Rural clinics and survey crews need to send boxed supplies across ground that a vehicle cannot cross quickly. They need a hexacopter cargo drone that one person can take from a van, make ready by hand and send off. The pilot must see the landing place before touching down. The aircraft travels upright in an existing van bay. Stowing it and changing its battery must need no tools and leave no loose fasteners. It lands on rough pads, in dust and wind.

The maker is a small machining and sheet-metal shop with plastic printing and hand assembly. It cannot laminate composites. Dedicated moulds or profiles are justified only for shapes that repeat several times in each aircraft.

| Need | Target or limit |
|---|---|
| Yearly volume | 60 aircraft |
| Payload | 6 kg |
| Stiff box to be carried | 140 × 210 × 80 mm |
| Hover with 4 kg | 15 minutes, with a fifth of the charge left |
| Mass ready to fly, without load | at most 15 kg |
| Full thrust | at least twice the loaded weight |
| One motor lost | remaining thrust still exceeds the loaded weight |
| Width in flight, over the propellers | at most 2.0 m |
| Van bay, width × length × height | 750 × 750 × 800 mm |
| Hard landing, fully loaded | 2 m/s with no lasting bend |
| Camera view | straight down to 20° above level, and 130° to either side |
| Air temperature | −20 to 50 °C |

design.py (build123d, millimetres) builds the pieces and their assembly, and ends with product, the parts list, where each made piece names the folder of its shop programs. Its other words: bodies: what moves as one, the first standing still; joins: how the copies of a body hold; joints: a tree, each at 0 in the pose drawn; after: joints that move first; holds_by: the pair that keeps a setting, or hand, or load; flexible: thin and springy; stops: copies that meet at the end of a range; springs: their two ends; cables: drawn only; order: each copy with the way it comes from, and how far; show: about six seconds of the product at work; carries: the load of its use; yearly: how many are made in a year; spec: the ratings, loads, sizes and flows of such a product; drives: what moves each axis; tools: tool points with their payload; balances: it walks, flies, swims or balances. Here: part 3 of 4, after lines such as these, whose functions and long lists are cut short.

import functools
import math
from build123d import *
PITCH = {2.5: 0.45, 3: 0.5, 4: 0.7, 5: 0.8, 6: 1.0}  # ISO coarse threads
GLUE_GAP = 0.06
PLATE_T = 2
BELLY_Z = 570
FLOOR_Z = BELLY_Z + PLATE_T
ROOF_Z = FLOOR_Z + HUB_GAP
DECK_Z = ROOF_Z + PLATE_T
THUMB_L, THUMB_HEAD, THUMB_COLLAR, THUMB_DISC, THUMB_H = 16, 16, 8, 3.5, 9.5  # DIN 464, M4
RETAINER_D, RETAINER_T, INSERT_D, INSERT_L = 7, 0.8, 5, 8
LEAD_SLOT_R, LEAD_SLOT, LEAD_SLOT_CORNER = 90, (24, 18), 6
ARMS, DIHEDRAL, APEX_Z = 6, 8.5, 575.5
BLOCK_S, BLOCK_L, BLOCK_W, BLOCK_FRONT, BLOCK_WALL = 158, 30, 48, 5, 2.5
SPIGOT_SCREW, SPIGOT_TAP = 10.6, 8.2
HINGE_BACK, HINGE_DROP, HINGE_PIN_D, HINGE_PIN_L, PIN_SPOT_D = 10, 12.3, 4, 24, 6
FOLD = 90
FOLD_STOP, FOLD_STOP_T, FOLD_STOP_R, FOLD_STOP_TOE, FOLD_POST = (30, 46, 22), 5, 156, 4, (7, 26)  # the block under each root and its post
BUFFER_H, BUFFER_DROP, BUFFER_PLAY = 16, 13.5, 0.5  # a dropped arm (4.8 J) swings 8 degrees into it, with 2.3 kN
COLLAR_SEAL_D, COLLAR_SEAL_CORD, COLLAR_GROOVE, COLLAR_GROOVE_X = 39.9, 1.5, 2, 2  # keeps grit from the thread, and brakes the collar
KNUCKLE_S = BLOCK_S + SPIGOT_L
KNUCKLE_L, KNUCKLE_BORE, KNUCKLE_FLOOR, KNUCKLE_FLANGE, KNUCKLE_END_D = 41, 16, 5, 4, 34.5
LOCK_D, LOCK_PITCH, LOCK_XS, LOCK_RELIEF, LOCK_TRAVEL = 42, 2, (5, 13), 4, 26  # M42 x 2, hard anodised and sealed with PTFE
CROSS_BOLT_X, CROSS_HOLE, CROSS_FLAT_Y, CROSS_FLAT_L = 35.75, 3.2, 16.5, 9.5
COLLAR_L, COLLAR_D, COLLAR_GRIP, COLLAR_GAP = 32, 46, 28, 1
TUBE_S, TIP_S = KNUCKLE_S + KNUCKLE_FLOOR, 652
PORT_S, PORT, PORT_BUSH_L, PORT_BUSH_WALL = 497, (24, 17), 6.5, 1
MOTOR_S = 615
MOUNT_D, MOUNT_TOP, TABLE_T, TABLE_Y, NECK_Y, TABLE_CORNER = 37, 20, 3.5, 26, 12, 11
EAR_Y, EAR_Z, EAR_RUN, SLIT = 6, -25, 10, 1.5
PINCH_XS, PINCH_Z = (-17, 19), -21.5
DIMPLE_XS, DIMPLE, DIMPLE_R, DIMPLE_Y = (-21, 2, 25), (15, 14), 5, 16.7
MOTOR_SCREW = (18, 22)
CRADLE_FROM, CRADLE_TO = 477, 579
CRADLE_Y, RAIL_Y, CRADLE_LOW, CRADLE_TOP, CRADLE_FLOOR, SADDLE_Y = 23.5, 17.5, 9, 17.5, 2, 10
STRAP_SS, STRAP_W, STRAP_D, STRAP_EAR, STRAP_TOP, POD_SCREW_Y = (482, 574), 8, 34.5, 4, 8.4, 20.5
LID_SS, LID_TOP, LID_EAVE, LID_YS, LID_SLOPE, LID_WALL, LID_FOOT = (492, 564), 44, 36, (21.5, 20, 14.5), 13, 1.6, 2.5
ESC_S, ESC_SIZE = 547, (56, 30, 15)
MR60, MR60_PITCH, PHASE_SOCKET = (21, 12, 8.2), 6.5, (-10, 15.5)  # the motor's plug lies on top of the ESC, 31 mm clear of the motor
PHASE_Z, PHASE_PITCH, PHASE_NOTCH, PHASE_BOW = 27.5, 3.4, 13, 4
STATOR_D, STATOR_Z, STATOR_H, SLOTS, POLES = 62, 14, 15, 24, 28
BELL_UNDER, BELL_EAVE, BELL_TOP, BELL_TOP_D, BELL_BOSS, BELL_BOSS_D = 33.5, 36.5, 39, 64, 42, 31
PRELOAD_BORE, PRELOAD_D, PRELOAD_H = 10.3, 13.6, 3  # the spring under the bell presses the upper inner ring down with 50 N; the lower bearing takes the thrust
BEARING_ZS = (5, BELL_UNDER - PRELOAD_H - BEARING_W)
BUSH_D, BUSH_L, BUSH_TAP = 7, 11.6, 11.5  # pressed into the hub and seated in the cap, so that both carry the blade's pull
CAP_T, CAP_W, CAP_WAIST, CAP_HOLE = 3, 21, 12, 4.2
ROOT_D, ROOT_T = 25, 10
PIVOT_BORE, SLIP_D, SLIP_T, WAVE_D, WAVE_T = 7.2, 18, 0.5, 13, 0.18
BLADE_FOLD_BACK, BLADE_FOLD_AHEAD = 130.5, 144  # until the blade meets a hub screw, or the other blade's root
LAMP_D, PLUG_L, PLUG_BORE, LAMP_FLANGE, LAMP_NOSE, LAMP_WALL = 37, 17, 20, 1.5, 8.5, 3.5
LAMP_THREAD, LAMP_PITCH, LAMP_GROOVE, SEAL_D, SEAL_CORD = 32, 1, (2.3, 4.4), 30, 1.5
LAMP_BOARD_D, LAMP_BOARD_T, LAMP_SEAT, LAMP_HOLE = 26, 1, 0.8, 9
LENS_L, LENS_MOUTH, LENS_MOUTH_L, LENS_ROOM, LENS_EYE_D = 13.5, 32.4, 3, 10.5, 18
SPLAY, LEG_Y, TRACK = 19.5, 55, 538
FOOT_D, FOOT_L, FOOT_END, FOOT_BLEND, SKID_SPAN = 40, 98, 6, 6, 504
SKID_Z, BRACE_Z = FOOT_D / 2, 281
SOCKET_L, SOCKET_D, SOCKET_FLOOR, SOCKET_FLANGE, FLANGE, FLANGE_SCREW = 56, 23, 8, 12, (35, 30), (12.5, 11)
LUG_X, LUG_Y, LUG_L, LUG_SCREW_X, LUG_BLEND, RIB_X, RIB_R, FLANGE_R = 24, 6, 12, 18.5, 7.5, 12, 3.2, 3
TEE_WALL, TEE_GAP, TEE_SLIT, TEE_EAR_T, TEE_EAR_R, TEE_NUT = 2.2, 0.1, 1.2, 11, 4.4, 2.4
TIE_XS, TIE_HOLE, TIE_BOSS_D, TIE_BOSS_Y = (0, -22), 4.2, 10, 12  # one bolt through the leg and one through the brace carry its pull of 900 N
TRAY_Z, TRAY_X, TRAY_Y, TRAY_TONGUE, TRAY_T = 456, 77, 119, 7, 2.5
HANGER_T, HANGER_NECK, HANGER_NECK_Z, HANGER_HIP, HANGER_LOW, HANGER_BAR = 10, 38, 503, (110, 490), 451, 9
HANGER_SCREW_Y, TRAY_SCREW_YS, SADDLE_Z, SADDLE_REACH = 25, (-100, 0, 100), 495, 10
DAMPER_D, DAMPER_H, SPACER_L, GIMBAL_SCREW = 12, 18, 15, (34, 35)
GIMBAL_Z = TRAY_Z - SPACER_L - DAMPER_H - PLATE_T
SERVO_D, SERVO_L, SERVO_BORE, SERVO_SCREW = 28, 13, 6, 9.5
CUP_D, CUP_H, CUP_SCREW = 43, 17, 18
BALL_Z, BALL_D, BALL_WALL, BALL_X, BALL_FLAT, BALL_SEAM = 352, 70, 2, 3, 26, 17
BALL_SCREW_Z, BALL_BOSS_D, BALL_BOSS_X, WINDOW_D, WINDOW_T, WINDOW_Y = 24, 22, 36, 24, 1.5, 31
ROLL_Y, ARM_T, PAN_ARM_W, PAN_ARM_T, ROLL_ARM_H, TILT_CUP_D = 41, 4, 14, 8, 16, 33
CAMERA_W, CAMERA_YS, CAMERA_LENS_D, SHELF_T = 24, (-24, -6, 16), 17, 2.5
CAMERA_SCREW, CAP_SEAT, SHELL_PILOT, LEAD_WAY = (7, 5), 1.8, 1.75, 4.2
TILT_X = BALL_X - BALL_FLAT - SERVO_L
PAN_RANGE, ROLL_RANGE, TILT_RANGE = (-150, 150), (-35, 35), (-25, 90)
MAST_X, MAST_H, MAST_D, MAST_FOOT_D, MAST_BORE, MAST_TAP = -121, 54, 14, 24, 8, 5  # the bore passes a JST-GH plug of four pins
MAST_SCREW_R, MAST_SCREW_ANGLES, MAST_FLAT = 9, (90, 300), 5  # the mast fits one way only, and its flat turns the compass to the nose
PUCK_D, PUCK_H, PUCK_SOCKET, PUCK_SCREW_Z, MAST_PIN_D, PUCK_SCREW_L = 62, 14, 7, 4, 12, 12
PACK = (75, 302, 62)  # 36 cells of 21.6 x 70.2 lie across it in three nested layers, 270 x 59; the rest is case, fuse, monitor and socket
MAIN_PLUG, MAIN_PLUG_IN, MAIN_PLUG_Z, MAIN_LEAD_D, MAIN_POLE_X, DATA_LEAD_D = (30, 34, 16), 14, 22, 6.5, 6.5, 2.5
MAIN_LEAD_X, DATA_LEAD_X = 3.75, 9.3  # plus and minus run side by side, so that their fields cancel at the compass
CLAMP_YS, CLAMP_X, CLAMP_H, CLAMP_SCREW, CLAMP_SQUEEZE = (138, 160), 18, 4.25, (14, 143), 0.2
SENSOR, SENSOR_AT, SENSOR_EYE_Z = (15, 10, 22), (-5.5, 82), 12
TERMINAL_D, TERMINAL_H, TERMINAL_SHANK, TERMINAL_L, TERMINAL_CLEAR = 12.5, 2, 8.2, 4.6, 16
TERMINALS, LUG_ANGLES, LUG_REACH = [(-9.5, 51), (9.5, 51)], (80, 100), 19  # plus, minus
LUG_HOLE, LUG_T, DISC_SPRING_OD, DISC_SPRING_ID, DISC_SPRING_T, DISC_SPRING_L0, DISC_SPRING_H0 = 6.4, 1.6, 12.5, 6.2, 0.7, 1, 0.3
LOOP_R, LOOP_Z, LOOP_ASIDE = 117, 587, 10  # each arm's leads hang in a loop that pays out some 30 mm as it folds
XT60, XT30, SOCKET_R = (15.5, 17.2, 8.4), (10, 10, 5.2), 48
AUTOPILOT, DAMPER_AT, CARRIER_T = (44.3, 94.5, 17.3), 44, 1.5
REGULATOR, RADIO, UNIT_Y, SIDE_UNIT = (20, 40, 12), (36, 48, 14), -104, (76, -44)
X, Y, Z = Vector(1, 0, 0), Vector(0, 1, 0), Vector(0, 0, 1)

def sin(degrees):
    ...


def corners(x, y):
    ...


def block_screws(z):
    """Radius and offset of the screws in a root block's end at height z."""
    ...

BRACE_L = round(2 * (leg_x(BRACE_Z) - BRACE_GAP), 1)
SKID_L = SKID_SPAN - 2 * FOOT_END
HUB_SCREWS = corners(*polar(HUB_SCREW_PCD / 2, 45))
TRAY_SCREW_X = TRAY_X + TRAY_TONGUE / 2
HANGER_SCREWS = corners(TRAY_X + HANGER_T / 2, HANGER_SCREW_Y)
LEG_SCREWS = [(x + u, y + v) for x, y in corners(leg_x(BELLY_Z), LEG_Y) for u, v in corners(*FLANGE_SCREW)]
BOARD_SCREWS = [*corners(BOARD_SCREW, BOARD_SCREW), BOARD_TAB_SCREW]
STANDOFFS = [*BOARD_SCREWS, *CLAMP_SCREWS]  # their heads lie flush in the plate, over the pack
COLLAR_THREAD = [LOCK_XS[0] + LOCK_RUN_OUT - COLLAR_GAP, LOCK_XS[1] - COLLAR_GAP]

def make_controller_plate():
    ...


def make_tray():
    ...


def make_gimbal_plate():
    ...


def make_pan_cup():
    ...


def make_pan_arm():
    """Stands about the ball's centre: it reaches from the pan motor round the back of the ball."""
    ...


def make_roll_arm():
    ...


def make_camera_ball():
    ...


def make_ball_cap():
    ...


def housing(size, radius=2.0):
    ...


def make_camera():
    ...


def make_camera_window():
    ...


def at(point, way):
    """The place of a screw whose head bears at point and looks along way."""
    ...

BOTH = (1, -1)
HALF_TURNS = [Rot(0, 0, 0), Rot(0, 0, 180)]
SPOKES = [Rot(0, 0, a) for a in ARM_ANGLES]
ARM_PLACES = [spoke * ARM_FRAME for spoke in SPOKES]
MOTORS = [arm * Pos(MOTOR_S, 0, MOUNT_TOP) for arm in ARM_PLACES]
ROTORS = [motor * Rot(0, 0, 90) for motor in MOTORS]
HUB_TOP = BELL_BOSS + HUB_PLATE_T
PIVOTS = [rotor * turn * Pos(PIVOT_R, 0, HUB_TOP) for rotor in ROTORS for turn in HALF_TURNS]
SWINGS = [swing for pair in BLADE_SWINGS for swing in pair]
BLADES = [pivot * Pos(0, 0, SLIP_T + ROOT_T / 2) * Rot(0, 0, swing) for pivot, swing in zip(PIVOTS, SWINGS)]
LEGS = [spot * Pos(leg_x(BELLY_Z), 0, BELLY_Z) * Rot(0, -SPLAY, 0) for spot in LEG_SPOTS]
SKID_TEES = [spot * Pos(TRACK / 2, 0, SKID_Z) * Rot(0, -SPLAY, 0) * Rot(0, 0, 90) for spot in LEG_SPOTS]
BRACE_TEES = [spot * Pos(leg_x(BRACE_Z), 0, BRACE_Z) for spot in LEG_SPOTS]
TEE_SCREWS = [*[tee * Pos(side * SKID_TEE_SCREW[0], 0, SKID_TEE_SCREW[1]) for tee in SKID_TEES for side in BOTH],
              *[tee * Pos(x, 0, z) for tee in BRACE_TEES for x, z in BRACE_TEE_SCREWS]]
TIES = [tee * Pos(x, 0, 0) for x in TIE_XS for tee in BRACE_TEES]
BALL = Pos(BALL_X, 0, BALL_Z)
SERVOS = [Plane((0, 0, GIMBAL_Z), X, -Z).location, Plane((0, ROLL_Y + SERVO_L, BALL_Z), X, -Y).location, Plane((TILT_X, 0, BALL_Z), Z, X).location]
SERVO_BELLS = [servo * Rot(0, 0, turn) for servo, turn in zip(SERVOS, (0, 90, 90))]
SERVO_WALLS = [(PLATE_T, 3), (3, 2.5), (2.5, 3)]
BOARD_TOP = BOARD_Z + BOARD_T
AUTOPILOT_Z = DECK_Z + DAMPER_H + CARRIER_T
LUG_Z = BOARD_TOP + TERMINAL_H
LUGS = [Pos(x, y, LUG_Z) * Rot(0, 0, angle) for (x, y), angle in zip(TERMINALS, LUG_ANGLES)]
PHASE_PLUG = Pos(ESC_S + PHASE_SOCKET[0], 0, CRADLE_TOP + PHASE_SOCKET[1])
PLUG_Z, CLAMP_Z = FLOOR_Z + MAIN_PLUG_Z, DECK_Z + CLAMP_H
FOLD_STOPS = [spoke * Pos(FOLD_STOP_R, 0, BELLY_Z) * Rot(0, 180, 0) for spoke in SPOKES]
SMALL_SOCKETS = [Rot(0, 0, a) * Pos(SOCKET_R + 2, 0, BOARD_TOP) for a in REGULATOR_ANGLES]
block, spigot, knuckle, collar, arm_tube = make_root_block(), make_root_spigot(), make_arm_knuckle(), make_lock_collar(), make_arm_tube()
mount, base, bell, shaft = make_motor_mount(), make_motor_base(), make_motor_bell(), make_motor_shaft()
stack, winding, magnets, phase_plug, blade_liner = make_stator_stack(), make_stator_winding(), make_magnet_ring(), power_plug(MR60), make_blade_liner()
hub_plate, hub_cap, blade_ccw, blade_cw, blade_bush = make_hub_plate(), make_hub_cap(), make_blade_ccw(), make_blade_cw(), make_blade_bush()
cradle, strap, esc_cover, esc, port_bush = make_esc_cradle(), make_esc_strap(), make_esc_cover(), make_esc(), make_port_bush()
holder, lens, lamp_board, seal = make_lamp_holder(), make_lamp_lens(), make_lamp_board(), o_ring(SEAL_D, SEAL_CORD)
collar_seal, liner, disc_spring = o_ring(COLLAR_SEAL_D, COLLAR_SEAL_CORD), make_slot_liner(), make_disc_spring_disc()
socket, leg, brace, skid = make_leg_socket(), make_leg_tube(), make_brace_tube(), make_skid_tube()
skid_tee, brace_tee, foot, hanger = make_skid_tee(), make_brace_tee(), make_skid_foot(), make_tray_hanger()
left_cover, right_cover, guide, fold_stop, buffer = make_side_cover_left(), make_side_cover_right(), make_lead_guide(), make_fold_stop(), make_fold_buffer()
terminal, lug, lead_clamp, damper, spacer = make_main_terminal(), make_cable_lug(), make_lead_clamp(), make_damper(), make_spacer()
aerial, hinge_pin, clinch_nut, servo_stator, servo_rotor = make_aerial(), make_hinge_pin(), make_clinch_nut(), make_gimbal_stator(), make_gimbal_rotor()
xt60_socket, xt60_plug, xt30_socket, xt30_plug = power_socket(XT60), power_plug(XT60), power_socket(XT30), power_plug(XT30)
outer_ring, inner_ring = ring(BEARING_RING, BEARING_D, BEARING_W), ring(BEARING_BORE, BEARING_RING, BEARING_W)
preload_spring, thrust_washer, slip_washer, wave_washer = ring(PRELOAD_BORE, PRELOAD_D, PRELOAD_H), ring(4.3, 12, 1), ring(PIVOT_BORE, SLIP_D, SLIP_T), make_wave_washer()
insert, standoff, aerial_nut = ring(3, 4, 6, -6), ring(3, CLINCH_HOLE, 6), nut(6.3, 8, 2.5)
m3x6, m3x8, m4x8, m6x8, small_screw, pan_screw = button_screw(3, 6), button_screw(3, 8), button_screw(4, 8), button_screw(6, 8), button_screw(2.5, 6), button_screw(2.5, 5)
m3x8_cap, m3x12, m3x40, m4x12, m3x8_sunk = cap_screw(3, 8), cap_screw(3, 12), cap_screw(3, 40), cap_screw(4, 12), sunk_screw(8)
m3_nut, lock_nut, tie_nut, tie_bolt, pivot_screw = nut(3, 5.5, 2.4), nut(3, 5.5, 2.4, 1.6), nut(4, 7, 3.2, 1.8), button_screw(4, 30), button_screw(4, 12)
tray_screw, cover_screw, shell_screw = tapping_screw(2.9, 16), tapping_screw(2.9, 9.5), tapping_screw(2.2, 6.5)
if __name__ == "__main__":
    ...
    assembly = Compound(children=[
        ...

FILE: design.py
        *[Pos(x, y, ROOF_Z) * standoff for x, y in STANDOFFS],  # Board standoff
        *[Pos(x, y, BOARD_TOP) * m3x6 for x, y in BOARD_SCREWS],  # Board screw, thread lock
        *[Pos(x, y, BOARD_TOP) * terminal for x, y in TERMINALS],  # Main terminal
        *[place * lug for place in LUGS],  # Cable lug
        *[Pos(x, y, LUG_Z + LUG_T) * disc_spring for x, y in TERMINALS],  # Terminal washer
        *[Pos(x, y, LUG_Z + LUG_T + DISC_SPRING_T) * m6x8 for x, y in TERMINALS],  # Terminal screw
        *[spoke * Pos(SOCKET_R, 0, BOARD_TOP) * xt60_socket for spoke in SPOKES],  # Arm socket
        *[spoke * Pos(SOCKET_R, 0, BOARD_TOP) * xt60_plug for spoke in SPOKES],  # Arm plug
        *[place * xt30_socket for place in SMALL_SOCKETS],  # Regulator socket
        *[place * xt30_plug for place in SMALL_SOCKETS],  # Regulator plug
        Pos(*SIDE_UNIT, DECK_Z) * housing(REGULATOR),  # Regulator 5 V-1
        Pos(19, UNIT_Y, DECK_Z) * housing(REGULATOR),  # Regulator 12 V-1
        Pos(-12, UNIT_Y, DECK_Z) * housing(RADIO),  # Radio-1
        *[Pos(x, y, DECK_Z) * damper for x, y in corners(DAMPER_AT, DAMPER_AT)],  # Controller damper
        *[at((x, y, z), way) * m3x6 for z, way in ((ROOF_Z, -Z), (AUTOPILOT_Z, Z)) for x, y in corners(DAMPER_AT, DAMPER_AT)],  # Damper screw, thread lock
        Pos(0, 0, AUTOPILOT_Z - CARRIER_T) * make_controller_plate(),  # Controller plate-1
        Pos(0, 0, AUTOPILOT_Z) * housing(AUTOPILOT, 4),  # Flight controller-1

        *[arm * Pos(BLOCK_S, 0, 0) * block for arm in ARM_PLACES],  # Root block
        *[place * fold_stop for place in FOLD_STOPS],  # Fold stop
        *[place * Plane((0, 0, BUFFER_DROP), Z, -X).location * buffer for place in FOLD_STOPS],  # Fold buffer
        *[spoke * at((r, y, BELLY_Z - FOLD_STOP_T), -Z) * m3x12 for spoke in SPOKES for r, y in block_screws(FLOOR_Z)],  # Belly screw, thread lock
        *[spoke * Pos(r, y, DECK_Z) * m3x8 for spoke in SPOKES for r, y in block_screws(ROOF_Z)],  # Deck screw, thread lock
        *[arm * Pos(BLOCK_S, 0, 0) * spigot for arm in ARM_PLACES],  # Root spigot
        *[arm * at((BLOCK_S - BLOCK_FRONT, y, z), -X) * m4x12 for arm in ARM_PLACES for y, z in corners(SPIGOT_SCREW, SPIGOT_SCREW)],  # Spigot screw, thread lock
        *[arm * at((KNUCKLE_S - HINGE_BACK, -HINGE_PIN_L / 2, -HINGE_DROP), Y) * hinge_pin for arm in ARM_PLACES],  # Hinge pin
        *[arm * Pos(KNUCKLE_S, 0, 0) * knuckle for arm in ARM_PLACES],  # Arm knuckle
        *[arm * Pos(KNUCKLE_S, 0, 0) * guide for arm in ARM_PLACES],  # Lead guide
        *[arm * Pos(BLOCK_S + COLLAR_GAP, 0, 0) * collar for arm in ARM_PLACES],  # Lock collar
        *[arm * at((BLOCK_S + COLLAR_GROOVE_X + COLLAR_GROOVE / 2, 0, 0), X) * collar_seal for arm in ARM_PLACES],  # Collar seal
        *[arm * Pos(TUBE_S, 0, 0) * arm_tube for arm in ARM_PLACES],  # Arm tube
        *[arm * at((KNUCKLE_S + CROSS_BOLT_X, CROSS_FLAT_Y, 0), Y) * m3x40 for arm in ARM_PLACES],  # Cross bolt
        *[arm * Plane((KNUCKLE_S + CROSS_BOLT_X, -CROSS_FLAT_Y, 0), Z, -Y).location * lock_nut for arm in ARM_PLACES],  # Cross bolt nut
        *[arm * Pos(MOTOR_S, 0, 0) * mount for arm in ARM_PLACES],  # Motor mount
        *[arm * at((MOTOR_S + x, EAR_Y, PINCH_Z), Y) * m3x12 for arm in ARM_PLACES for x in PINCH_XS],  # Mount screw, thread lock
        *[arm * at((MOTOR_S + DIMPLE_XS[-1], side * DIMPLE_Y, 0), side * Y) * m3x6 for arm in ARM_PLACES for side in BOTH],  # Locating screw, thread lock
        *[arm * Pos(CRADLE_FROM, 0, 0) * cradle for arm in ARM_PLACES],  # ESC cradle
        *[arm * Pos(PORT_S, 0, CRADLE_TOP) * port_bush for arm in ARM_PLACES],  # Port bush
        *[arm * Pos(CRADLE_FROM, 0, 0) * esc_cover for arm in ARM_PLACES],  # ESC cover
        *[arm * Pos(ESC_S, 0, CRADLE_TOP) * esc for arm in ARM_PLACES],  # ESC
        *[arm * PHASE_PLUG * phase_plug for arm in ARM_PLACES],  # Phase plug
        *[arm * Pos(s, 0, 0) * strap for arm in ARM_PLACES for s in STRAP_SS],  # ESC strap
        *[arm * at((s, side * POD_SCREW_Y, STRAP_TOP - STRAP_EAR), -Z) * m3x12 for arm in ARM_PLACES for s in STRAP_SS for side in BOTH],  # Strap screw, thread lock
        *[arm * Pos(s, side * POD_SCREW_Y, CRADLE_TOP + LID_FOOT) * small_screw for arm in ARM_PLACES for s in LID_SS for side in BOTH],  # ESC cover screw, thread lock
        *[arm * Pos(TIP_S, 0, 0) * holder for arm in ARM_PLACES],  # Lamp holder
        *[arm * at((TIP_S + LAMP_NOSE - LAMP_SEAT, 0, 0), X) * lamp_board for arm in ARM_PLACES],  # Lamp board
        *[arm * at((TIP_S + sum(LAMP_GROOVE) / 2, 0, 0), X) * seal for arm in ARM_PLACES],  # Lens seal
        *[arm * Pos(TIP_S + LAMP_FLANGE, 0, 0) * lens for arm in ARM_PLACES],  # Lamp lens

        *[motor * base for motor in MOTORS],  # Motor base
        *[motor * at((x, y, -TABLE_T), -Z) * m3x8_cap for motor in MOTORS for x, y in corners(*MOTOR_SCREW)],  # Motor screw, thread lock
        *[motor * stack for motor in MOTORS],  # Motor stator
        *[motor * winding for motor in MOTORS],  # Motor winding

        *[motor * Pos(0, 0, z) * outer_ring for motor in MOTORS for z in BEARING_ZS],  # Bearing outer ring
        *[motor * Pos(0, 0, z) * inner_ring for motor in MOTORS for z in BEARING_ZS],  # Bearing inner ring
        *[rotor * magnets for rotor in ROTORS],  # Motor magnet ring
        *[rotor * bell for rotor in ROTORS],  # Motor bell
        *[rotor * shaft for rotor in ROTORS],  # Motor shaft
        *[rotor * Pos(0, 0, BELL_UNDER - PRELOAD_H) * preload_spring for rotor in ROTORS],  # Preload spring
        *[rotor * Pos(0, 0, BEARING_ZS[0] - 1) * thrust_washer for rotor in ROTORS],  # Thrust washer
        *[rotor * at((0, 0, BEARING_ZS[0] - 1), -Z) * m4x8 for rotor in ROTORS],  # Shaft screw, thread lock
        *[rotor * Pos(0, 0, BELL_BOSS) * hub_plate for rotor in ROTORS],  # Propeller hub
        *[rotor * Pos(x, y, HUB_TOP) * m3x12 for rotor in ROTORS for x, y in HUB_SCREWS],  # Hub screw, thread lock
        *[rotor * Pos(0, 0, HUB_TOP + BUSH_L) * hub_cap for rotor in ROTORS],  # Hub cap
        *[pivot * blade_bush for pivot in PIVOTS],  # Blade bush
        *[pivot * Pos(0, 0, BUSH_L + CAP_T) * pivot_screw for pivot in PIVOTS],  # Pivot screw, thread lock
        *[pivot * Pos(0, 0, z) * slip_washer for z in (0, SLIP_T + ROOT_T) for pivot in PIVOTS],  # Blade washer
        *[pivot * Pos(0, 0, ROOT_T + 2 * SLIP_T) * wave_washer for pivot in PIVOTS],  # Wave washer
        *[place * blade_liner for place in BLADES],  # Blade liner
        *[place * blade_ccw for k, place in enumerate(BLADES) if k // 2 % 2 == 0],  # Propeller blade CCW
        *[place * blade_cw for k, place in enumerate(BLADES) if k // 2 % 2 == 1],  # Propeller blade CW

        *[place * socket for place in LEGS],  # Leg socket
        *[Pos(x, y, FLOOR_Z) * m3x8 for x, y in LEG_SCREWS],  # Socket screw, thread lock
        *[place * at((LUG_SCREW_X, LUG_Y, LUG_L / 2 - SOCKET_L), Y) * m4x12 for place in LEGS],  # Leg clamp screw, thread lock
        *[place * Pos(0, 0, -SOCKET_FLOOR) * Rot(0, 90, 0) * leg for place in LEGS],  # Leg tube
        *[place * skid_tee for place in SKID_TEES],  # Skid tee
        *[place * brace_tee for place in BRACE_TEES],  # Brace tee
        *[place * at((0, -TEE_EAR_T / 2, 0), -Y) * m3x12 for place in TEE_SCREWS],  # Tee screw, thread lock
        *[place * at((0, TEE_EAR_T / 2 - TEE_NUT, 0), Y) * m3_nut for place in TEE_SCREWS],  # Tee nut
        *[place * at((0, -TIE_BOSS_Y, 0), -Y) * tie_bolt for place in TIES],  # Tie bolt
        *[place * at((0, TIE_BOSS_Y, 0), Y) * tie_nut for place in TIES],  # Tie nut
        *[Pos(-BRACE_L / 2, side * LEG_Y, BRACE_Z) * brace for side in BOTH],  # Brace tube
        *[turn * Pos(TRACK / 2, -SKID_L / 2, SKID_Z) * Rot(0, 0, 90) * skid for turn in HALF_TURNS],  # Skid tube
        *[turn * at((TRACK / 2, side * (SKID_SPAN / 2 - FOOT_L), SKID_Z), side * Y) * foot for turn in HALF_TURNS for side in BOTH],  # Skid foot
        Pos(0, 0, TRAY_Z) * make_tray(),  # Tray-1
        *[turn * Pos(TRAY_X, 0, TRAY_Z) * hanger for turn in HALF_TURNS],  # Tray hanger
        *[at((side * TRAY_SCREW_X, y, HANGER_LOW), -Z) * tray_screw for side in BOTH for y in TRAY_SCREW_YS],  # Tray screw
        *[Pos(x, y, BELLY_Z) * insert for x, y in HANGER_SCREWS],  # Hanger insert
        *[Pos(x, y, FLOOR_Z) * m3x8 for x, y in HANGER_SCREWS],  # Hanger screw, thread lock

        *[Pos(x, y, TRAY_Z - SPACER_L) * spacer for x, y in corners(*GIMBAL_SCREW)],  # Gimbal spacer
        *[Pos(x, y, GIMBAL_Z + PLATE_T) * damper for x, y in corners(*GIMBAL_SCREW)],  # Gimbal damper
        *[Pos(x, y, TRAY_Z + TRAY_T) * m3x8_sunk for x, y in corners(*GIMBAL_SCREW)],  # Spacer screw, thread lock
        *[at((x, y, GIMBAL_Z), -Z) * m3x6 for x, y in corners(*GIMBAL_SCREW)],  # Gimbal screw, thread lock
        Pos(0, 0, GIMBAL_Z) * make_gimbal_plate(),  # Gimbal plate-1
        Pos(0, 18, GIMBAL_Z + PLATE_T) * housing((36, 20, 7)),  # Gimbal controller-1
        Pos(0, 0, GIMBAL_Z) * make_pan_cup(),  # Pan cup-1
        *[Pos(side * CUP_SCREW, 0, GIMBAL_Z + PLATE_T) * shell_screw for side in BOTH],  # Cup screw
        *[place * servo_stator for place in SERVOS],  # Gimbal motor stator
        *[place * servo_rotor for place in SERVO_BELLS],  # Gimbal motor rotor
        *[Pos(side * SERVO_SCREW, 0, GIMBAL_Z + PLATE_T) * pan_screw for side in BOTH],  # Pan screw, thread lock
        *[place * at((side * SERVO_SCREW, 0, -wall[0]), -Z) * small_screw for place, wall in zip(SERVOS[1:], SERVO_WALLS[1:]) for side in BOTH],  # Stator screw, thread lock
        *[place * Pos(side * SERVO_SCREW, 0, SERVO_L + wall[1]) * small_screw for place, wall in zip(SERVO_BELLS, SERVO_WALLS) for side in BOTH],  # Rotor screw, thread lock
        Pos(0, 0, BALL_Z) * make_pan_arm(),  # Pan arm-1
        Pos(0, 0, BALL_Z) * make_roll_arm(),  # Roll arm-1
        BALL * make_camera_ball(),  # Camera ball-1
        BALL * make_ball_cap(),  # Ball cap-1
        *[BALL * at((BALL_SEAM + CAP_SEAT, 0, side * BALL_SCREW_Z), X) * shell_screw for side in BOTH],  # Cap screw
        BALL * make_camera(),  # Camera-1
        *[BALL * at((side * CAMERA_SCREW[0], CAMERA_SCREW[1], -CAMERA_W / 2 - SHELF_T), -Z) * small_screw for side in BOTH],  # Camera screw, thread lock
        BALL * at((0, -WINDOW_Y, 0), Y) * make_camera_window(),  # Camera window-1
    ])


# ---------------------------------------------------------------- product


def made(name, material, finish, threads=None):
    return {name: {"folder": name.lower().replace(" ", "_"), "material": material, "finish": finish, **({"threads": threads} if threads else {})}}


def unit(name, material, finish, grams, threads=None):
    return {"bought": name, "material": material, "finish": finish, "grams": grams, **({"threads": threads} if threads else {})}


def screws(size, *names):
    return {name: {"bought": size, "finish": "blackened steel"} for name in names}


def thread(d, start, end, male=False, pitch=None):
    return {"male": male, "d": d, "pitch": pitch or PITCH[d], "from": list(start), "to": list(end)}


def copies(name, k=0, each=1):
    """The copies of a piece that belong to arm, leg or side k."""
    return [f"{name}-{k * each + n + 1}" for n in range(each)]


def one(name, k):
    return f"{name}-{k + 1}"


def point(place, *xyz):
    return [round(v, 3) for v in (place * Pos(*xyz)).position]


def heading(place, *xyz):
    return [round(v, 6) for v in ((place * Pos(*xyz)).position - place.position).normalized()]


def put(names, way=None, travel=25, place=Pos()):
    step = {"put": [names] if isinstance(names, str) else names}
    return {**step, "from": heading(place, *way), "travel": travel} if way else step


def group(name, *steps):
    return {"group": name, "steps": list(steps)}


def blades(k):
    return copies("Propeller blade CW" if k % 2 else "Propeller blade CCW", k // 2, 2)


def blade_range(k, n):
    hand = (-1) ** k
    return sorted(hand * angle - SWINGS[2 * k + n] for angle in (-BLADE_FOLD_BACK, BLADE_FOLD_AHEAD))


def blade_stops(k, n):
    joint, (back, ahead), screw = f"blade {k + 1}{'ab'[n]}", blade_range(k, n)[::(-1) ** k], ((2, 0), (1, 3))[k % 2][n]
    return [{"joint": joint, "at": back, "between": [blades(k)[n], one("Hub screw, thread lock", 4 * k + screw)]},
            {"joint": joint, "at": ahead, "between": [blades(k)[n], blades(k)[1 - n]]}]


def cable(d, finish, *stations):
    """Each station: the body, its frame, a point in that frame and the way that the cable runs there."""
    return {"d": d, "finish": finish, "through": [[body, point(place, *spot), heading(place, *way)] for body, place, spot, way in stations]}


def fixed(d, finish, *stations):
    return cable(d, finish, *[("frame", Pos(), spot, way) for spot, way in stations])


def arm_cables(k):
    body, arm, spoke, deck = f"arm {k + 1}", ARM_PLACES[k], SPOKES[k], BOARD_TOP + XT60[2] / 2
    near, out = ESC_S - ESC_SIZE[0] / 2, (1, 0, 0)
    side, aside = -1 if k in (2, 5) else 1, {0: LOOP_ASIDE, 3: -LOOP_ASIDE}.get(k, 0)

    def loop(y, low):
        return [("frame", spoke, (LEAD_SLOT_R + 6 + low, y + aside / 2, LOOP_Z + 22 - low), (0.1, aside / 40, -1)), ("frame", spoke, (LOOP_R, y + aside, LOOP_Z - low), (1, 0, 0))]

    leads = [cable(4.2, colour, ("frame", spoke, (SOCKET_R + 12, 1.55 * y, deck), out), ("frame", spoke, (LEAD_SLOT_R, y, DECK_Z - 1), (1, 0, -1.4)), *loop(y, 0),
                   ("frame", arm, (BLOCK_S - 8, y, 3), out), (body, arm, (KNUCKLE_S + KNUCKLE_FLOOR, y, 3), out), (body, arm, (KNUCKLE_S + CROSS_BOLT_X, y, 5.5), out),
                   (body, arm, (PORT_S - 45, y, -4), out), (body, arm, (PORT_S, y, 15.5), (1, 0, 1.2)), (body, arm, (near, 1.3 * y, 26), out))
             for y, colour in ((2.3, "red rubber"), (-2.3, "black rubber"))]
    reach = AUTOPILOT[0] / 2 if k % 3 == 0 else (AUTOPILOT[1] / 2 - 3.3) / sin(60)
    leads.append(cable(2.2, "white plastic", ("frame", spoke, (reach, side * 6.5, AUTOPILOT_Z + 5), out), ("frame", spoke, (LEAD_SLOT_R, side * 6.5, DECK_Z - 1), (1, 0, -2)),
                       *loop(side * 6.5, 4), ("frame", arm, (BLOCK_S - 8, 0, -3.5), out), (body, arm, (KNUCKLE_S + KNUCKLE_FLOOR, 0, -3.5), out), (body, arm, (KNUCKLE_S + CROSS_BOLT_X, 0, -4.5), out),
                       (body, arm, (PORT_S - 45, 6.5, -6), out), (body, arm, (PORT_S, 5.6, 15.5), (1, 0, 1.2)), (body, arm, (near, 8, 26), out)))
    leads.append(cable(2, "black plastic", (body, arm, (near, -8, 24), (-1, 0, 0)), (body, arm, (PORT_S + 1, -5.6, 11), (0, 0, -1)), (body, arm, (PORT_S + 16, -5, -2), out),
                       (body, arm, (TIP_S - 30, 0, 0), out), (body, arm, (TIP_S + LAMP_NOSE - LAMP_SEAT, 0, 0), out)))
    return leads + [cable(3, "black rubber", (body, arm * PHASE_PLUG, (MR60[1], n * MR60_PITCH, MR60[2] / 2), out),
                          (body, arm, (CRADLE_TO - 11, n * PHASE_PITCH + PHASE_BOW, PHASE_Z), out), (body, arm, (CRADLE_TO + 1, n * PHASE_PITCH, PHASE_Z), out),
                          (body, arm, (MOTOR_S - 24, n * PHASE_PITCH, PHASE_Z), out)) for n in (-1, 0, 1)]


def tail_loop(start, x):
    """From the main plug, round a loop that lets it be pulled, and through the clamp."""
    back = PACK[1] / 2 + MAIN_PLUG[1]
    return [((start, back, PLUG_Z), BACK), ((x, back + 16, PLUG_Z), BACK), ((x, back + 40, (PLUG_Z + CLAMP_Z) / 2), UP), ((x, back + 16, CLAMP_Z), FRONT),
            ((x, CLAMP_YS[1], CLAMP_Z), FRONT), ((x, CLAMP_YS[0], CLAMP_Z), FRONT)]


def main_cable(pole, colour):
    """Plus passes through the current sensor, and minus close beside it; half a twist cancels what is left of their field."""
    side, (x, y), lug = 1 - 2 * pole, SENSOR_AT, LUGS[pole]
    twist = ((0, (y + CLAMP_YS[0]) / 2, DECK_Z + SENSOR_EYE_Z - pole * (MAIN_LEAD_D + 0.5)), (-0.3 * side, -1, 0.15))
    return fixed(MAIN_LEAD_D, colour, *tail_loop(side * MAIN_POLE_X, side * MAIN_LEAD_X), twist,
                 *[((side * x, y + end * SENSOR[1] / 2, DECK_Z + SENSOR_EYE_Z), FRONT) for end in BOTH], (point(lug, LUG_REACH, 0, 3.5), heading(lug, *WEST)))


def regulator_cable(n, y, colour, end, way):
    return cable(1.8, colour, ("frame", SMALL_SOCKETS[n], (12, y, XT30[2] / 2), EAST), ("frame", Pos(), end, way))


def gimbal_cable(x, *ends):
    """From the gimbal's controller down the pan shaft and along the pan arm."""
    c, top = Pos(0, 0, BALL_Z), GIMBAL_Z - BALL_Z
    return cable(0.8, "black plastic", ("frame", c, (x, 8, top + 7), (0, -1, 0)), ("frame", c, (x, 0, top - 1), (0, 0, -1)), ("pan", c, (x, 0, top - 17), (0, 0, -1)),
                 ("pan", c, (x, 7, top - 24), (0, 1, 0)), ("pan", c, (x, 33, top - 24), (0, 1, 0)), ("pan", c, (x, 58.5, 18), (0, 0, -1)),
                 *[(body, c, spot, way) for body, spot, way in ends])


def roll_run(x, z):
    return [("pan", (x, 58.5, 5), (0, 0, -1)), ("pan", (z, ROLL_Y + 11, -1), (0, -1, 0)), ("roll", (1, ROLL_Y + 3, z), (0, -1, 0)), ("roll", (-4.5, ROLL_Y - 2.5, z), (-1, 0, 0)),
            ("roll", (-20, ROLL_Y - 2.5, z), (-1, 0, 0)), ("roll", (TILT_X - 2.5, 19, z), (0, -1, 0))]


def motor_steps(k):
    m, rings = MOTORS[k], list(zip(copies("Bearing outer ring", k, 2), copies("Bearing inner ring", k, 2)))
    up, down = (0, 0, 1), (0, 0, -1)
    return [group(f"bell {k + 1}", put(one("Motor bell", k)), put(one("Motor shaft", k), up, 45, m), put(one("Motor magnet ring", k), down, 30, m), put(one("Preload spring", k), down, 35, m)),
            group(f"motor {k + 1}", put(one("Motor base", k)), put(list(rings[0]), down, 20, m), put(list(rings[1]), up, 12, m),
                  put([one("Motor stator", k), one("Motor winding", k)], up, 32, m), put(f"@bell {k + 1}", up, 35, m),
                  put(one("Thrust washer", k), down, 12, m), put(one("Shaft screw, thread lock", k), down, 20, m))]


def arm_steps(k):
    a, out, back, up, down, left, right = ARM_PLACES[k], (1, 0, 0), (-1, 0, 0), (0, 0, 1), (0, 0, -1), (0, 1, 0), (0, -1, 0)
    return [*motor_steps(k),
            group(f"lamp {k + 1}", put(one("Lamp holder", k)), put(one("Lamp board", k), out, 10, a), put(one("Lens seal", k), out, 10, a), put(one("Lamp lens", k), out, 12, a)),
            group(f"arm {k + 1}", put(one("Root block", k)), put(one("Root spigot", k), out, 10, a), put(copies("Spigot screw, thread lock", k, 4), back, 40, a),
                  put(one("Collar seal", k), out, 25, a), put(one("Arm knuckle", k), out, 20, a), put(one("Hinge pin", k), left, 40, a), put(one("Lock collar", k), out, 65, a),
                  put(one("Lead guide", k), out, 45, a), put(one("Arm tube", k), out, 40, a), put(one("Cross bolt", k), left, 45, a), put(one("Cross bolt nut", k), right, 12, a),
                  put(one("Motor mount", k), out, 80, a), put(f"@lamp {k + 1}", out, 25, a),
                  *[put(screw, way, 12, a) for screw, way in zip(copies("Locating screw, thread lock", k, 2), (left, right))], put(copies("Mount screw, thread lock", k, 2), left, 25, a),
                  put(one("ESC cradle", k), up, 15, a), put(one("Port bush", k), up, 15, a), put(copies("ESC strap", k, 2), down, 30, a), put(copies("Strap screw, thread lock", k, 4), down, 30, a),
                  put(one("ESC", k), up, 15, a), put(f"@motor {k + 1}", up, 20, a), put(copies("Motor screw, thread lock", k, 4), down, 45, a), put(one("Phase plug", k), out, 10, a),
                  put(one("ESC cover", k), up, 50, a), put(copies("ESC cover screw, thread lock", k, 4), up, 35, a)),
            group(f"stop {k + 1}", put(one("Fold stop", k)), put(one("Fold buffer", k), out, 10, SPOKES[k])),
            put(f"@arm {k + 1}", up, 80), put(f"@stop {k + 1}", down, 15), put(copies("Belly screw, thread lock", k, 4), down, 45)]


def propeller_steps(k):
    """Blades are weighed and paired within 0.05 g, and each rotor is then spun and trimmed to G6.3 with balancing putty under the bell."""
    up, m = (0, 0, 1), MOTORS[k]
    return [group(f"hub {k + 1}", put(one("Propeller hub", k)), put(copies("Blade bush", k, 2), (0, 0, -1), 20, m)),
            put(f"@hub {k + 1}", up, 12, m), put(copies("Hub screw, thread lock", k, 4), up, 18, m), put(copies("Blade washer", k, 2), up, 15, m),
            *[step for blade, liner in zip(blades(k), copies("Blade liner", k, 2)) for step in (group(blade, put(liner), put(blade, up, 12, m)), put(f"@{blade}", up, 20, m))],
            put(copies("Blade washer", ARMS + k, 2), up, 10, m), put(copies("Wave washer", k, 2), up, 10, m),
            put(one("Hub cap", k), up, 10, m), put(copies("Pivot screw, thread lock", k, 2), up, 25, m)]


def tee_steps(first, count, place):
    numbers = range(first, first + count)
    return [put([one("Tee nut", n) for n in numbers], (0, 1, 0), 12, place), put([one("Tee screw, thread lock", n) for n in numbers], (0, -1, 0), 20, place)]


def tie_steps(n):
    return [put(one("Tie bolt", n), (0, -1, 0), 35, TIES[n]), put(one("Tie nut", n), (0, 1, 0), 12, TIES[n])]


def gear_steps(side):
    turn, up, steps = HALF_TURNS[side], (0, 0, 1), [put(one("Skid tube", side))]
    for n, way in ((2 * side, 1), (2 * side + 1, -1)):
        steps += [put(one("Skid tee", n), (0, way, 0), 230, turn), put(one("Skid foot", n), (0, way, 0), 100, turn), put(one("Leg tube", n), up, 40, LEGS[n]),
                  *tee_steps(2 * n, 2, SKID_TEES[n]), put(one("Brace tee", n), up, 330, LEGS[n]), *tie_steps(n), put(one("Leg socket", n), up, 60, LEGS[n]),
                  put(one("Leg clamp screw, thread lock", n), (0, 1, 0), 20, LEGS[n])]
    return steps


UP, DOWN, FRONT, BACK, EAST, WEST = (0, 0, 1), (0, 0, -1), (0, -1, 0), (0, 1, 0), (1, 0, 0), (-1, 0, 0)
ALU, HARD_ALU, BLACK, NYLON, CARBON = "aluminium 6061-T6", "aluminium 7075-T6", "black anodised", "#19191b plastic", "#352d2b paint"
MOTOR_KIT = "frameless brushless outrunner motor 62 x 15, 160 KV, 50 V, 1.2 N m, 40 A peak, sensorless"
GIMBAL_MOTOR = "brushless gimbal motor 28 x 13, hollow shaft, 12 V, 0.05 N m, with magnetic encoder"
DAMPER_THREADS = [thread(3, (0, 0, 0), (0, 0, 6)), thread(3, (0, 0, DAMPER_H), (0, 0, DAMPER_H - 6))]
LOCK_ENGAGED = COLLAR_THREAD[1] - COLLAR_THREAD[0]
EACH_ARM = range(ARMS)

product = {
    "name": "Hexacopter cargo drone",
    "yearly": 60,
    "balances": True,
    "pieces": {
        # The legs stand on the bottom plate, so it is of their alloy and springs back from a hard landing with them
        **made("Bottom plate", HARD_ALU, BLACK), **made("Top plate", ALU, BLACK), **made("Controller plate", ALU, BLACK),
        **made("Pack bay", "PA12", NYLON), **made("Side cover left", "PA12", NYLON), **made("Side cover right", "PA12", NYLON), **made("End cover", "PA12", NYLON),
        **made("Canopy", "PA12", "#222426 gloss paint"), **made("Pack pad", "foam", "black foam"), **made("Mast", ALU, BLACK), **made("Power board", "FR4", "green"),
        **made("Root block", ALU, BLACK), **made("Arm knuckle", HARD_ALU, BLACK), **made("Arm tube", ALU, CARBON),
        **made("Root spigot", ALU, BLACK, [thread(LOCK_D, *[(x, 0, 0) for x in LOCK_XS], True, LOCK_PITCH)]),
        **made("Lock collar", ALU, BLACK, [thread(LOCK_D, *[(x, 0, 0) for x in COLLAR_THREAD], False, LOCK_PITCH)]),
        **made("Motor mount", ALU, BLACK), **made("Motor base", ALU, BLACK), **made("Motor bell", ALU, BLACK), **made("Motor shaft", "stainless steel 303", "stainless steel"),
        **made("Propeller hub", HARD_ALU, BLACK), **made("Hub cap", HARD_ALU, BLACK), **made("Blade bush", "stainless steel 303", "stainless steel"),
        **made("Propeller blade CCW", "PA6-GF30", "#5c4b43 plastic"), **made("Propeller blade CW", "PA6-GF30", "#5c4b43 plastic"),
        **made("ESC cradle", "aluminium 6063-T6", BLACK), **made("ESC strap", "PA12", NYLON), **made("ESC cover", "PA12", NYLON), **made("Port bush", "PA12", NYLON),
        **made("Lamp holder", ALU, "aluminium", [thread(LAMP_THREAD, (LAMP_GROOVE[1], 0, 0), (LAMP_NOSE, 0, 0), True, LAMP_PITCH)]),
        **made("Lamp lens", "PC", "clear", [thread(LAMP_THREAD, (LENS_MOUTH_L, 0, 0), (LAMP_NOSE - LAMP_FLANGE, 0, 0), False, LAMP_PITCH)]),
        **made("Lamp board", "FR4", "white"),
        **made("Leg socket", ALU, BLACK), **made("Leg tube", HARD_ALU, BLACK), **made("Brace tube", ALU, BLACK), **made("Skid tube", HARD_ALU, BLACK),
        **made("Skid tee", "PA12", NYLON), **made("Brace tee", "PA12", NYLON),
        **made("Skid foot", "foam", "#232323 foam"),  # firm closed-cell EVA, 55 Shore C
        **made("Tray", ALU, "#3a3a38 paint"), **made("Tray hanger", "PA12", NYLON), **made("Gimbal plate", ALU, BLACK),
        **made("Pan cup", "PA12", NYLON), **made("Pan arm", "PA12", NYLON), **made("Roll arm", "PA12", NYLON), **made("Camera ball", "PA12", NYLON), **made("Ball cap", "PA12", NYLON),
        **made("Lead guide", "PA12", NYLON), **made("Lead clamp", "PA12", NYLON), **made("Fold stop", ALU, BLACK), **made("Blade liner", HARD_ALU, BLACK),
        **made("Fold buffer", "rubber CR", "black rubber"),  # 75 Shore A

        "Motor stator": unit(MOTOR_KIT, "laminated silicon steel", "steel", 150),
        "Motor winding": unit(MOTOR_KIT, "copper, varnished", "copper", 75),
        "Motor magnet ring": unit(MOTOR_KIT, "steel ring with neodymium magnets", "blackened steel", 88),
        "Bearing outer ring": {"bought": "BEARING 6900"}, "Bearing inner ring": {"bought": "BEARING 6900"},  # shielded, clearance C3, greased for life
        "Preload spring": unit("crest-to-crest wave spring for a 10 mm shaft, 10.3 x 13.6, free height 5, 50 N at 3", "stainless spring steel", "bright steel", 0.5),
        "Thrust washer": unit("large or penny washer ISO7093 M4, 12 x 1, zinc steel", "mild steel", "zinc steel", 0.77),
        "ESC": unit("field-oriented speed controller (ESC) 14S, 60 A, potted, with MR60 phase socket, 4 mm bullet supply sockets, signal socket and 12 V lamp output",
                    "potted circuit board", "dark blue plastic", 45),
        "Phase plug": unit("MR60-M cable plug, three poles, keyed, 60 A", "PA6 with gilded brass", "yellow plastic", 4),
        "Wave washer": {**unit("wave spring washer 7.2 x 13 x 0.18, free height 1.1, 50 N", "stainless spring steel", "bright steel", 0.13), "flexible": True},
        "Blade washer": unit("acetal washer 7.2 x 18 x 0.5", "acetal (POM)", "black plastic", 0.15),
        "Hinge pin": unit("hardened dowel pin 4 m6 x 24, stainless steel C1, ISO 8734", "hardened stainless steel 420, 48 HRC", "ground steel", 2.3),
        "Lens seal": {"bought": "ORING 30x1.5"}, "Collar seal": {"bought": "ORING 39x1.5"},  # EPDM, 70 Shore A
        "Battery pack": unit("lithium-ion battery pack, 12S3P of tabless 21700 cells on gap pads in an aluminium sleeve, 43.2 V, 15 Ah, 180 A, 270 A for 10 s, discharge to 80 C, "
                             "with 200 A fuse, protection board, thermistor, data output and a webbing handle in its grip", "cells in an aluminium case", "blue anodised", 2760),
        "Main plug": unit("anti-spark battery plug, keyed, 2 poles and 4 signal pins, 150 A, 300 A peak", "PA6 with gilded copper", "black plastic", 36),
        "Main terminal": unit("solder-in screw terminal M6, 250 A", "brass, tinned", "tin", 2.5, [thread(6, (0, 0, TERMINAL_H), (0, 0, -TERMINAL_L))]),
        "End cover thumb screw": unit("knurled thumb screw M4 x 16, with collar, head 16 x 9.5", "stainless steel 303", "blackened steel", 9, [thread(4, (0, 0, 0), (0, 0, -THUMB_L), True)]),
        "Retaining washer": unit("nylon retaining washer for M4, 7 x 0.8", "PA6", "white plastic", 0.03, [thread(4, (0, 0, 0), (0, 0, RETAINER_T))]),  # keeps its screw in the cover
        "Terminal washer": {**unit("disc spring DIN 2093 A, 12.5 x 6.2 x 0.7, 660 N", "spring steel 51CrV4", "blackened steel", 0.51), "flexible": True},  # its screw presses it flat
        "Slot grommet": {**unit("oval rubber grommet for a 24 x 18 slot, 2 mm panel", "rubber", "black rubber", 0.7), "flexible": True},
        "Current sensor": unit("Hall current sensor 300 A, window type", "plastic", "blue plastic", 12),
        "Cable lug": unit("tubular crimp cable lug for 8 AWG, M6", "copper, tinned", "tin", 3.6),
        "Grommet": {**unit("rubber grommet for a 20 mm hole, 20 x 15, 2 mm panel", "rubber", "black rubber", 2), "flexible": True},
        "Gimbal lead grommet": {**unit("rubber grommet for a 12 mm hole, 12 x 8, 2 mm panel", "rubber", "black rubber", 0.95), "flexible": True},
        "Arm socket": unit("XT60PW-F board socket, 60 A", "PA6 with gilded brass", "yellow plastic", 4),
        "Arm plug": unit("XT60H-M cable plug, 60 A", "PA6 with gilded brass", "yellow plastic", 4),
        "Regulator socket": unit("XT30PW-F board socket, 30 A", "PA6 with gilded brass", "yellow plastic", 1.5),
        "Regulator plug": unit("XT30U-M cable plug, 30 A", "PA6 with gilded brass", "yellow plastic", 1.5),
        "Regulator 5 V": unit("step-down regulator module, 60 V in, 5 V 5 A out", "aluminium case", "grey anodised", 22),
        "Regulator 12 V": unit("step-down regulator module, 60 V in, 12 V 4 A out", "aluminium case", "grey anodised", 22),
        "Radio": unit("2.4 GHz control and video link, air unit, 12 V 5 W", "aluminium case", "aluminium", 55),
        "Flight controller": unit("flight controller with three IMUs and barometer, 14 outputs, 5 V 2.5 W", "plastic case", "orange plastic", 75),
        "GNSS antenna": unit("GNSS receiver with compass, 5 V, JST-GH socket and D-shaped mast socket in its foot, brass M3 insert", "plastic case", "#efeadc plastic", 35,
                             [thread(3, (0, -MAST_FLAT - GLUE_GAP, PUCK_SCREW_Z), (0, -20, PUCK_SCREW_Z))]),
        "Antenna screw": unit("brass set screw M3 x 12, flat point, non-magnetic, with nylon locking patch", "brass", "brass", 0.6, [thread(3, (0, 0, 0), (0, 0, -PUCK_SCREW_L), True)]),
        "Aerial": unit("2.4 GHz stub aerial with SMA bulkhead", "plastic and brass", "black plastic", 7, [thread(6.3, (0, 0, 0), (0, 0, 7), True, 0.706)]),
        "Aerial nut": unit("SMA bulkhead nut 1/4-36", "brass", "brass", 0.5, [thread(6.3, (0, 0, 0), (0, 0, 2.5), False, 0.706)]),
        **{name: unit("silicone vibration damper 12 x 18, two M3 tapped ends", "silicone", "black rubber", 2.5, DAMPER_THREADS) for name in ("Controller damper", "Gimbal damper")},
        "Gimbal spacer": unit("hexagon standoff M3 x 15, male-female, aluminium", "aluminium", BLACK, 1,
                              [thread(3, (0, 0, 0), (0, 0, -5), True), thread(3, (0, 0, SPACER_L), (0, 0, SPACER_L - 8))]),
        "Gimbal controller": unit("three-axis brushless gimbal controller, 12 V 1.5 A", "plastic case", "black plastic", 10),
        "Gimbal motor stator": unit(GIMBAL_MOTOR, "aluminium, steel and copper", BLACK, 16, [thread(2.5, (s * SERVO_SCREW, 0, 0), (s * SERVO_SCREW, 0, 4.2)) for s in BOTH]),
        "Gimbal motor rotor": unit(GIMBAL_MOTOR, "aluminium, steel and magnets", BLACK, 13,
                                   [thread(2.5, (s * SERVO_SCREW, 0, SERVO_L), (s * SERVO_SCREW, 0, SERVO_L - 4.2)) for s in BOTH]),
        "Camera": unit("HD camera module with lens and IMU, 12 V 2 W", "aluminium and glass", "black plastic", 32,
                       [thread(2.5, *[(s * CAMERA_SCREW[0], CAMERA_SCREW[1], z - CAMERA_W / 2) for z in (0, 5)]) for s in BOTH]),
        "Camera window": unit("coated glass disc 24 x 1.5", "glass", "clear", 1.7),
        "Bay insert": {"bought": "INSERT M4x8"}, "Hanger insert": {"bought": "INSERT M3x6"}, "Clinch nut": {"bought": "CLINCH M3"}, "Board standoff": {"bought": "STANDOFF M3x6"},
        # The canopy's screws, which are opened for service, have a nylon patch for their lock.
        **screws("ISO7380 M3x8", "Canopy screw, thread lock", "Deck screw, thread lock", "Socket screw, thread lock", "Hanger screw, thread lock", "Lead clamp screw, thread lock"),
        **screws("ISO10642 M3x8", "Spacer screw, thread lock"),
        **screws("ISO7380 M3x6", "Mast screw, thread lock", "Board screw, thread lock", "Damper screw, thread lock", "Locating screw, thread lock", "Gimbal screw, thread lock"),
        **screws("ISO7380 M2.5x6", "ESC cover screw, thread lock", "Stator screw, thread lock", "Rotor screw, thread lock", "Camera screw, thread lock"),
        **screws("ISO4762 M3x12", "Mount screw, thread lock", "Strap screw, thread lock", "Hub screw, thread lock", "Tee screw, thread lock", "Belly screw, thread lock"),
        **screws("ISO4762 M4x12", "Spigot screw, thread lock", "Leg clamp screw, thread lock"),
        **screws("ISO4762 M3x8", "Motor screw, thread lock"), **screws("ISO4762 M3x40", "Cross bolt"), **screws("ISO7380 M4x12", "Pivot screw, thread lock"), **screws("ISO7380 M4x30", "Tie bolt"),
        **screws("ISO7380 M2.5x5", "Pan screw, thread lock"), **screws("ISO7380 M4x8", "Shaft screw, thread lock"), **screws("ISO7380 M6x8", "Terminal screw"),
        **screws("TAPPING 2.9x16", "Tray screw"), **screws("TAPPING 2.9x9.5", "Side cover screw"), **screws("TAPPING 2.2x6.5", "Cup screw", "Cap screw"),
        **screws("ISO4032 M3", "Tee nut"), **screws("ISO10511 M3", "Cross bolt nut"), **screws("ISO10511 M4", "Tie nut"),
    },
    "bodies": {
        "frame": ["Bottom plate-1"],
        **{f"arm {k + 1}": [c for name, each in (
            ("Arm knuckle", 1), ("Lead guide", 1), ("Arm tube", 1), ("Cross bolt", 1), ("Cross bolt nut", 1), ("Motor mount", 1), ("Mount screw, thread lock", 2), ("Locating screw, thread lock", 2), ("ESC cradle", 1),
            ("Port bush", 1), ("ESC cover", 1), ("ESC", 1), ("Phase plug", 1), ("ESC strap", 2), ("Strap screw, thread lock", 4), ("ESC cover screw, thread lock", 4), ("Lamp holder", 1), ("Lamp board", 1), ("Lens seal", 1), ("Lamp lens", 1),
            ("Motor base", 1), ("Motor screw, thread lock", 4), ("Motor stator", 1), ("Motor winding", 1), ("Bearing outer ring", 2)) for c in copies(name, k, each)] for k in EACH_ARM},
        **{f"collar {k + 1}": copies("Lock collar", k) for k in EACH_ARM},
        **{f"rotor {k + 1}": [c for name, each in (
            ("Motor bell", 1), ("Motor magnet ring", 1), ("Motor shaft", 1), ("Bearing inner ring", 2), ("Preload spring", 1), ("Thrust washer", 1), ("Shaft screw, thread lock", 1),
            ("Propeller hub", 1), ("Hub screw, thread lock", 4), ("Hub cap", 1), ("Blade bush", 2), ("Pivot screw, thread lock", 2), ("Wave washer", 2)) for c in copies(name, k, each)]
           + copies("Blade washer", k, 2) + copies("Blade washer", ARMS + k, 2) for k in EACH_ARM},
        **{f"blade {k + 1}{end}": [blades(k)[n], one("Blade liner", 2 * k + n)] for k in EACH_ARM for n, end in enumerate("ab")},
        "pan": ["Gimbal motor rotor-1", "Pan arm-1", "Gimbal motor stator-2", *copies("Rotor screw, thread lock", 0, 2), *copies("Stator screw, thread lock", 0, 2)],
        "roll": ["Gimbal motor rotor-2", "Roll arm-1", "Gimbal motor stator-3", *copies("Rotor screw, thread lock", 1, 2), *copies("Stator screw, thread lock", 1, 2)],
        "tilt": ["Gimbal motor rotor-3", "Camera ball-1", "Ball cap-1", "Camera-1", "Camera window-1", *copies("Rotor screw, thread lock", 2, 2), *copies("Cap screw", 0, 2), *copies("Camera screw, thread lock", 0, 2)],
    },

    "joins": [
        *[[one(a, k), one(b, k), how] for k in EACH_ARM for a, b, how in (
            ("Hinge pin", "Root spigot", "press"), ("Arm tube", "Arm knuckle", "glue"), ("Motor mount", "Arm tube", "clamp"), ("ESC", "ESC cradle", "glue"),
            ("Lamp board", "Lamp holder", "glue"), ("Motor stator", "Motor base", "glue"), ("Motor magnet ring", "Motor bell", "glue"), ("Motor shaft", "Motor bell", "press"),
            ("Port bush", "ESC cradle", "glue"), ("Arm plug", "Arm socket", "press"), ("Phase plug", "ESC", "press"), ("Fold buffer", "Fold stop", "glue"))],
        *[[blade, liner, "overmould"] for k in EACH_ARM for blade, liner in zip(blades(k), copies("Blade liner", k, 2))],
        *[[c, one("Arm tube", k), "clamp"] for k in EACH_ARM for c in copies("ESC strap", k, 2)],
        *[[c, one(seat, k), "press"] for k in EACH_ARM for part, seat in (("Bearing outer ring", "Motor base"), ("Blade bush", "Propeller hub")) for c in copies(part, k, 2)],
        *[[c, one("Motor base", k), "glue"] for k in EACH_ARM for c in copies("Bearing outer ring", k, 2)],
        *[[c, "Power board-1", "solder"] for c in (*copies("Arm socket", 0, ARMS), *copies("Regulator socket", 0, 2), *copies("Main terminal", 0, 2))],
        *[[one("Regulator plug", n), one("Regulator socket", n), "press"] for n in range(2)],
        ["Main plug-1", "Battery pack-1", "press"], ["Pack pad-1", "Pack bay-1", "glue"],
        *[[c, "Pack bay-1", "press"] for c in copies("Bay insert", 0, 2)],
        *[[c, "Top plate-1", "press"] for c in (*copies("Clinch nut", 0, 4), *copies("Board standoff", 0, len(STANDOFFS)))],
        *[[c, "Top plate-1", "glue"] for c in ("Regulator 5 V-1", "Regulator 12 V-1", "Radio-1", "Current sensor-1")],
        *[[one("Hanger insert", n), one("Tray hanger", side), "press"] for n, side in enumerate((0, 1, 1, 0))],
        *[[one(part, n), one("Leg tube", n), "clamp"] for n in range(4) for part in ("Leg socket", "Skid tee", "Brace tee")],
        *[[one(part, n), one("Skid tube", n // 2), how] for n in range(4) for part, how in (("Skid tee", "clamp"), ("Skid foot", "press"))],
        *[[one("Brace tee", n), one("Brace tube", brace), "clamp"] for n, brace in enumerate((0, 1, 1, 0))],
        ["Flight controller-1", "Controller plate-1", "glue"], ["Gimbal controller-1", "Gimbal plate-1", "glue"],
        ["Camera window-1", "Camera ball-1", "glue"],
    ],
    "joints": [
        *[{"name": f"lock {k + 1}", "type": "turn-slide", "on": f"arm {k + 1}", "moves": f"collar {k + 1}", "at": point(arm, KNUCKLE_S, 0, 0),
           "axis": heading(arm, 1, 0, 0), "range": [0, LOCK_TRAVEL], "holds_by": [one("Collar seal", k), one("Lock collar", k)]} for k, arm in enumerate(ARM_PLACES)],
        *[{"name": f"fold {k + 1}", "type": "hinge", "on": "frame", "moves": f"arm {k + 1}", "at": point(arm, KNUCKLE_S - HINGE_BACK, 0, -HINGE_DROP),
           "axis": heading(arm, 0, 1, 0), "range": [0, FOLD], "after": {f"lock {k + 1}.slide": LOCK_TRAVEL}, "holds_by": [one("Lock collar", k), one("Root spigot", k)]}
          for k, arm in enumerate(ARM_PLACES)],
        *[{"name": f"rotor {k + 1}", "type": "hinge", "on": f"arm {k + 1}", "moves": f"rotor {k + 1}", "at": point(motor, 0, 0, STATOR_Z),
           "axis": heading(motor, 0, 0, 1)} for k, motor in enumerate(MOTORS)],
        *[{"name": f"blade {k + 1}{end}", "type": "hinge", "on": f"rotor {k + 1}", "moves": f"blade {k + 1}{end}", "at": point(BLADES[2 * k + n], 0, 0, 0),
           "axis": heading(MOTORS[k], 0, 0, 1), "range": blade_range(k, n),
           "holds_by": [one("Blade washer", 2 * (ARMS + k) + n), one("Blade liner", 2 * k + n)]} for k in EACH_ARM for n, end in enumerate("ab")],
        {"name": "pan", "type": "hinge", "on": "frame", "moves": "pan", "at": [0, 0, GIMBAL_Z - SERVO_L / 2], "axis": [0, 0, 1], "range": list(PAN_RANGE)},
        {"name": "roll", "type": "hinge", "on": "pan", "moves": "roll", "at": [0, ROLL_Y + SERVO_L / 2, BALL_Z], "axis": [0, 1, 0], "range": list(ROLL_RANGE)},
        {"name": "tilt", "type": "hinge", "on": "roll", "moves": "tilt", "at": [TILT_X + SERVO_L / 2, 0, BALL_Z], "axis": [1, 0, 0], "range": list(TILT_RANGE)},
    ],
    # The gimbal's own stops lie just past the ranges that its controller keeps to.
    "stops": [stop for k in EACH_ARM for stop in (
        {"joint": f"lock {k + 1}.slide", "at": 0, "between": [one("Lock collar", k), one("Arm knuckle", k)]},
        {"joint": f"lock {k + 1}.slide", "at": LOCK_TRAVEL, "between": [one("Lock collar", k), one("Cross bolt", k)]},
        {"joint": f"fold {k + 1}", "at": 0, "between": [one("Arm knuckle", k), one("Root spigot", k)]},
        {"joint": f"fold {k + 1}", "at": FOLD, "between": [one("Lock collar", k), one("Fold buffer", k)]},
        *blade_stops(k, 0), *blade_stops(k, 1))],
    "springs": [{"copy": one("Preload spring", k), "from": [f"rotor {k + 1}", point(motor, 0, 0, BELL_UNDER)], "to": [f"rotor {k + 1}", point(motor, 0, 0, BELL_UNDER - PRELOAD_H)]}
                for k, motor in enumerate(MOTORS)],
    "drives": [
        *[{"joint": f"rotor {k + 1}", "by": [one("Motor stator", k), one("Motor magnet ring", k)], "rated": 1.2, "peak": 2.2, "speed": 33000} for k in EACH_ARM],
        *[{"joint": joint, "by": [one("Gimbal motor stator", n), one("Gimbal motor rotor", n)], "rated": 0.05, "peak": 0.09, "speed": 90} for n, joint in enumerate(("pan", "roll", "tilt"))],
    ],
    "tools": [{"on": "Tray-1", "at": [0, 0, TRAY_Z + TRAY_T], "payload_kg": 6}],
    "carries": [{"on": ["Tray-1"], "newtons": 60}],
    # Pack rail, 43.2 V (50.4 V full), 56 A in hover with 6 kg, 240 A peak, which the flight controller cuts to 150 A within 10 s: the pack (270 A for 10 s) and its 200 A fuse -> main plug (300 A) -> 8 AWG leads, laced as a pair,
    #   the plus lead through the current sensor -> power board -> a 40 A fuse, an XT60 and a 12 AWG pair for each arm (9 A, 40 A peak) -> ESC -> MR60 plug -> three phase leads -> winding.
    # 5 V, 5 A: 5 A fuse -> XT30 -> side regulator -> flight controller, which feeds the GNSS antenna and the current sensor on their own leads.
    # 12 V, 4 A: 5 A fuse -> XT30 -> front regulator -> radio (two coaxial leads to the aerials) and gimbal controller (one lead with supply, control and video).
    # 12 V, 65 mA from each ESC -> its lamp board.
    # Flight controller outputs 1 to 6 -> a twisted pair to each ESC, which senses the rotor from its phases. Gimbal controller -> pan, roll and tilt motors
    #   (a three-core phase lead and an encoder lead each) and the camera (supply and video), through the hollow shafts.
    # The board's divider gives the rail's voltage to the flight controller, and the pack's monitor its cells' voltages and heat, over the main plug's signal pins.
    # Stop: the radio's motor cut disarms all ESCs; loss of the link or a low pack makes it land. The main plug at the tail is pulled by hand, and cuts every rail. There are no brakes.
    # An arm's leads are twisted, and sleeved in braid over the fold. They are fed in from the hub, and end in 4 mm bullets and a signal plug that pass the lead guide and go into the ESC.
    "cables": [
        *[lead for k in EACH_ARM for lead in arm_cables(k)],
        main_cable(0, "red rubber"), main_cable(1, "black rubber"),
        fixed(DATA_LEAD_D, "grey plastic", *tail_loop(MAIN_PLUG[0] / 2 - 3, DATA_LEAD_X), ((12, SENSOR_AT[1] + 12, DECK_Z + 18), (0, -1, 0.2)), ((12, AUTOPILOT[1] / 2, AUTOPILOT_Z + 6), FRONT)),
        *[lead for y, colour in ((-2.5, "red rubber"), (2.5, "black rubber")) for lead in (
            regulator_cable(0, y, colour, (14 + y, UNIT_Y + REGULATOR[1] / 2, DECK_Z + 7), FRONT),
            regulator_cable(1, y, colour, (SIDE_UNIT[0] - REGULATOR[0] / 2, y - 37, DECK_Z + 7), EAST))],
        fixed(2.5, "grey plastic", ((SIDE_UNIT[0] - REGULATOR[0] / 2, -28, DECK_Z + 9), (-1, 0.2, 0.4)), ((AUTOPILOT[0] / 2, -16, AUTOPILOT_Z + 6), WEST)),
        fixed(2.5, "grey plastic", ((-8, UNIT_Y + RADIO[1] / 2, DECK_Z + 11), BACK), ((-8, -AUTOPILOT[1] / 2, AUTOPILOT_Z + 6), BACK)),
        fixed(2, "red rubber", ((17, UNIT_Y - REGULATOR[1] / 2, DECK_Z + 5), FRONT), ((8, UNIT_Y - 34, DECK_Z + 5), WEST), ((-1, UNIT_Y - RADIO[1] / 2, DECK_Z + 5), BACK)),
        fixed(3, "black plastic", ((MAST_X, 0, DECK_Z + MAST_H + PUCK_SOCKET), DOWN), ((MAST_X, 0, ROOF_Z - 2), DOWN), ((-100, -28, 616), (0.6, -0.8, 0)),
              ((-68, -38, DECK_Z - 1), (0.7, 0.3, 1)), ((-AUTOPILOT[0] / 2, -16, AUTOPILOT_Z + 6), EAST)),
        fixed(2, "grey plastic", ((-10, SENSOR_AT[1] - SENSOR[1] / 2, DECK_Z + SENSOR[2] - 2), FRONT), ((-10, AUTOPILOT[1] / 2, AUTOPILOT_Z + 6), FRONT)),
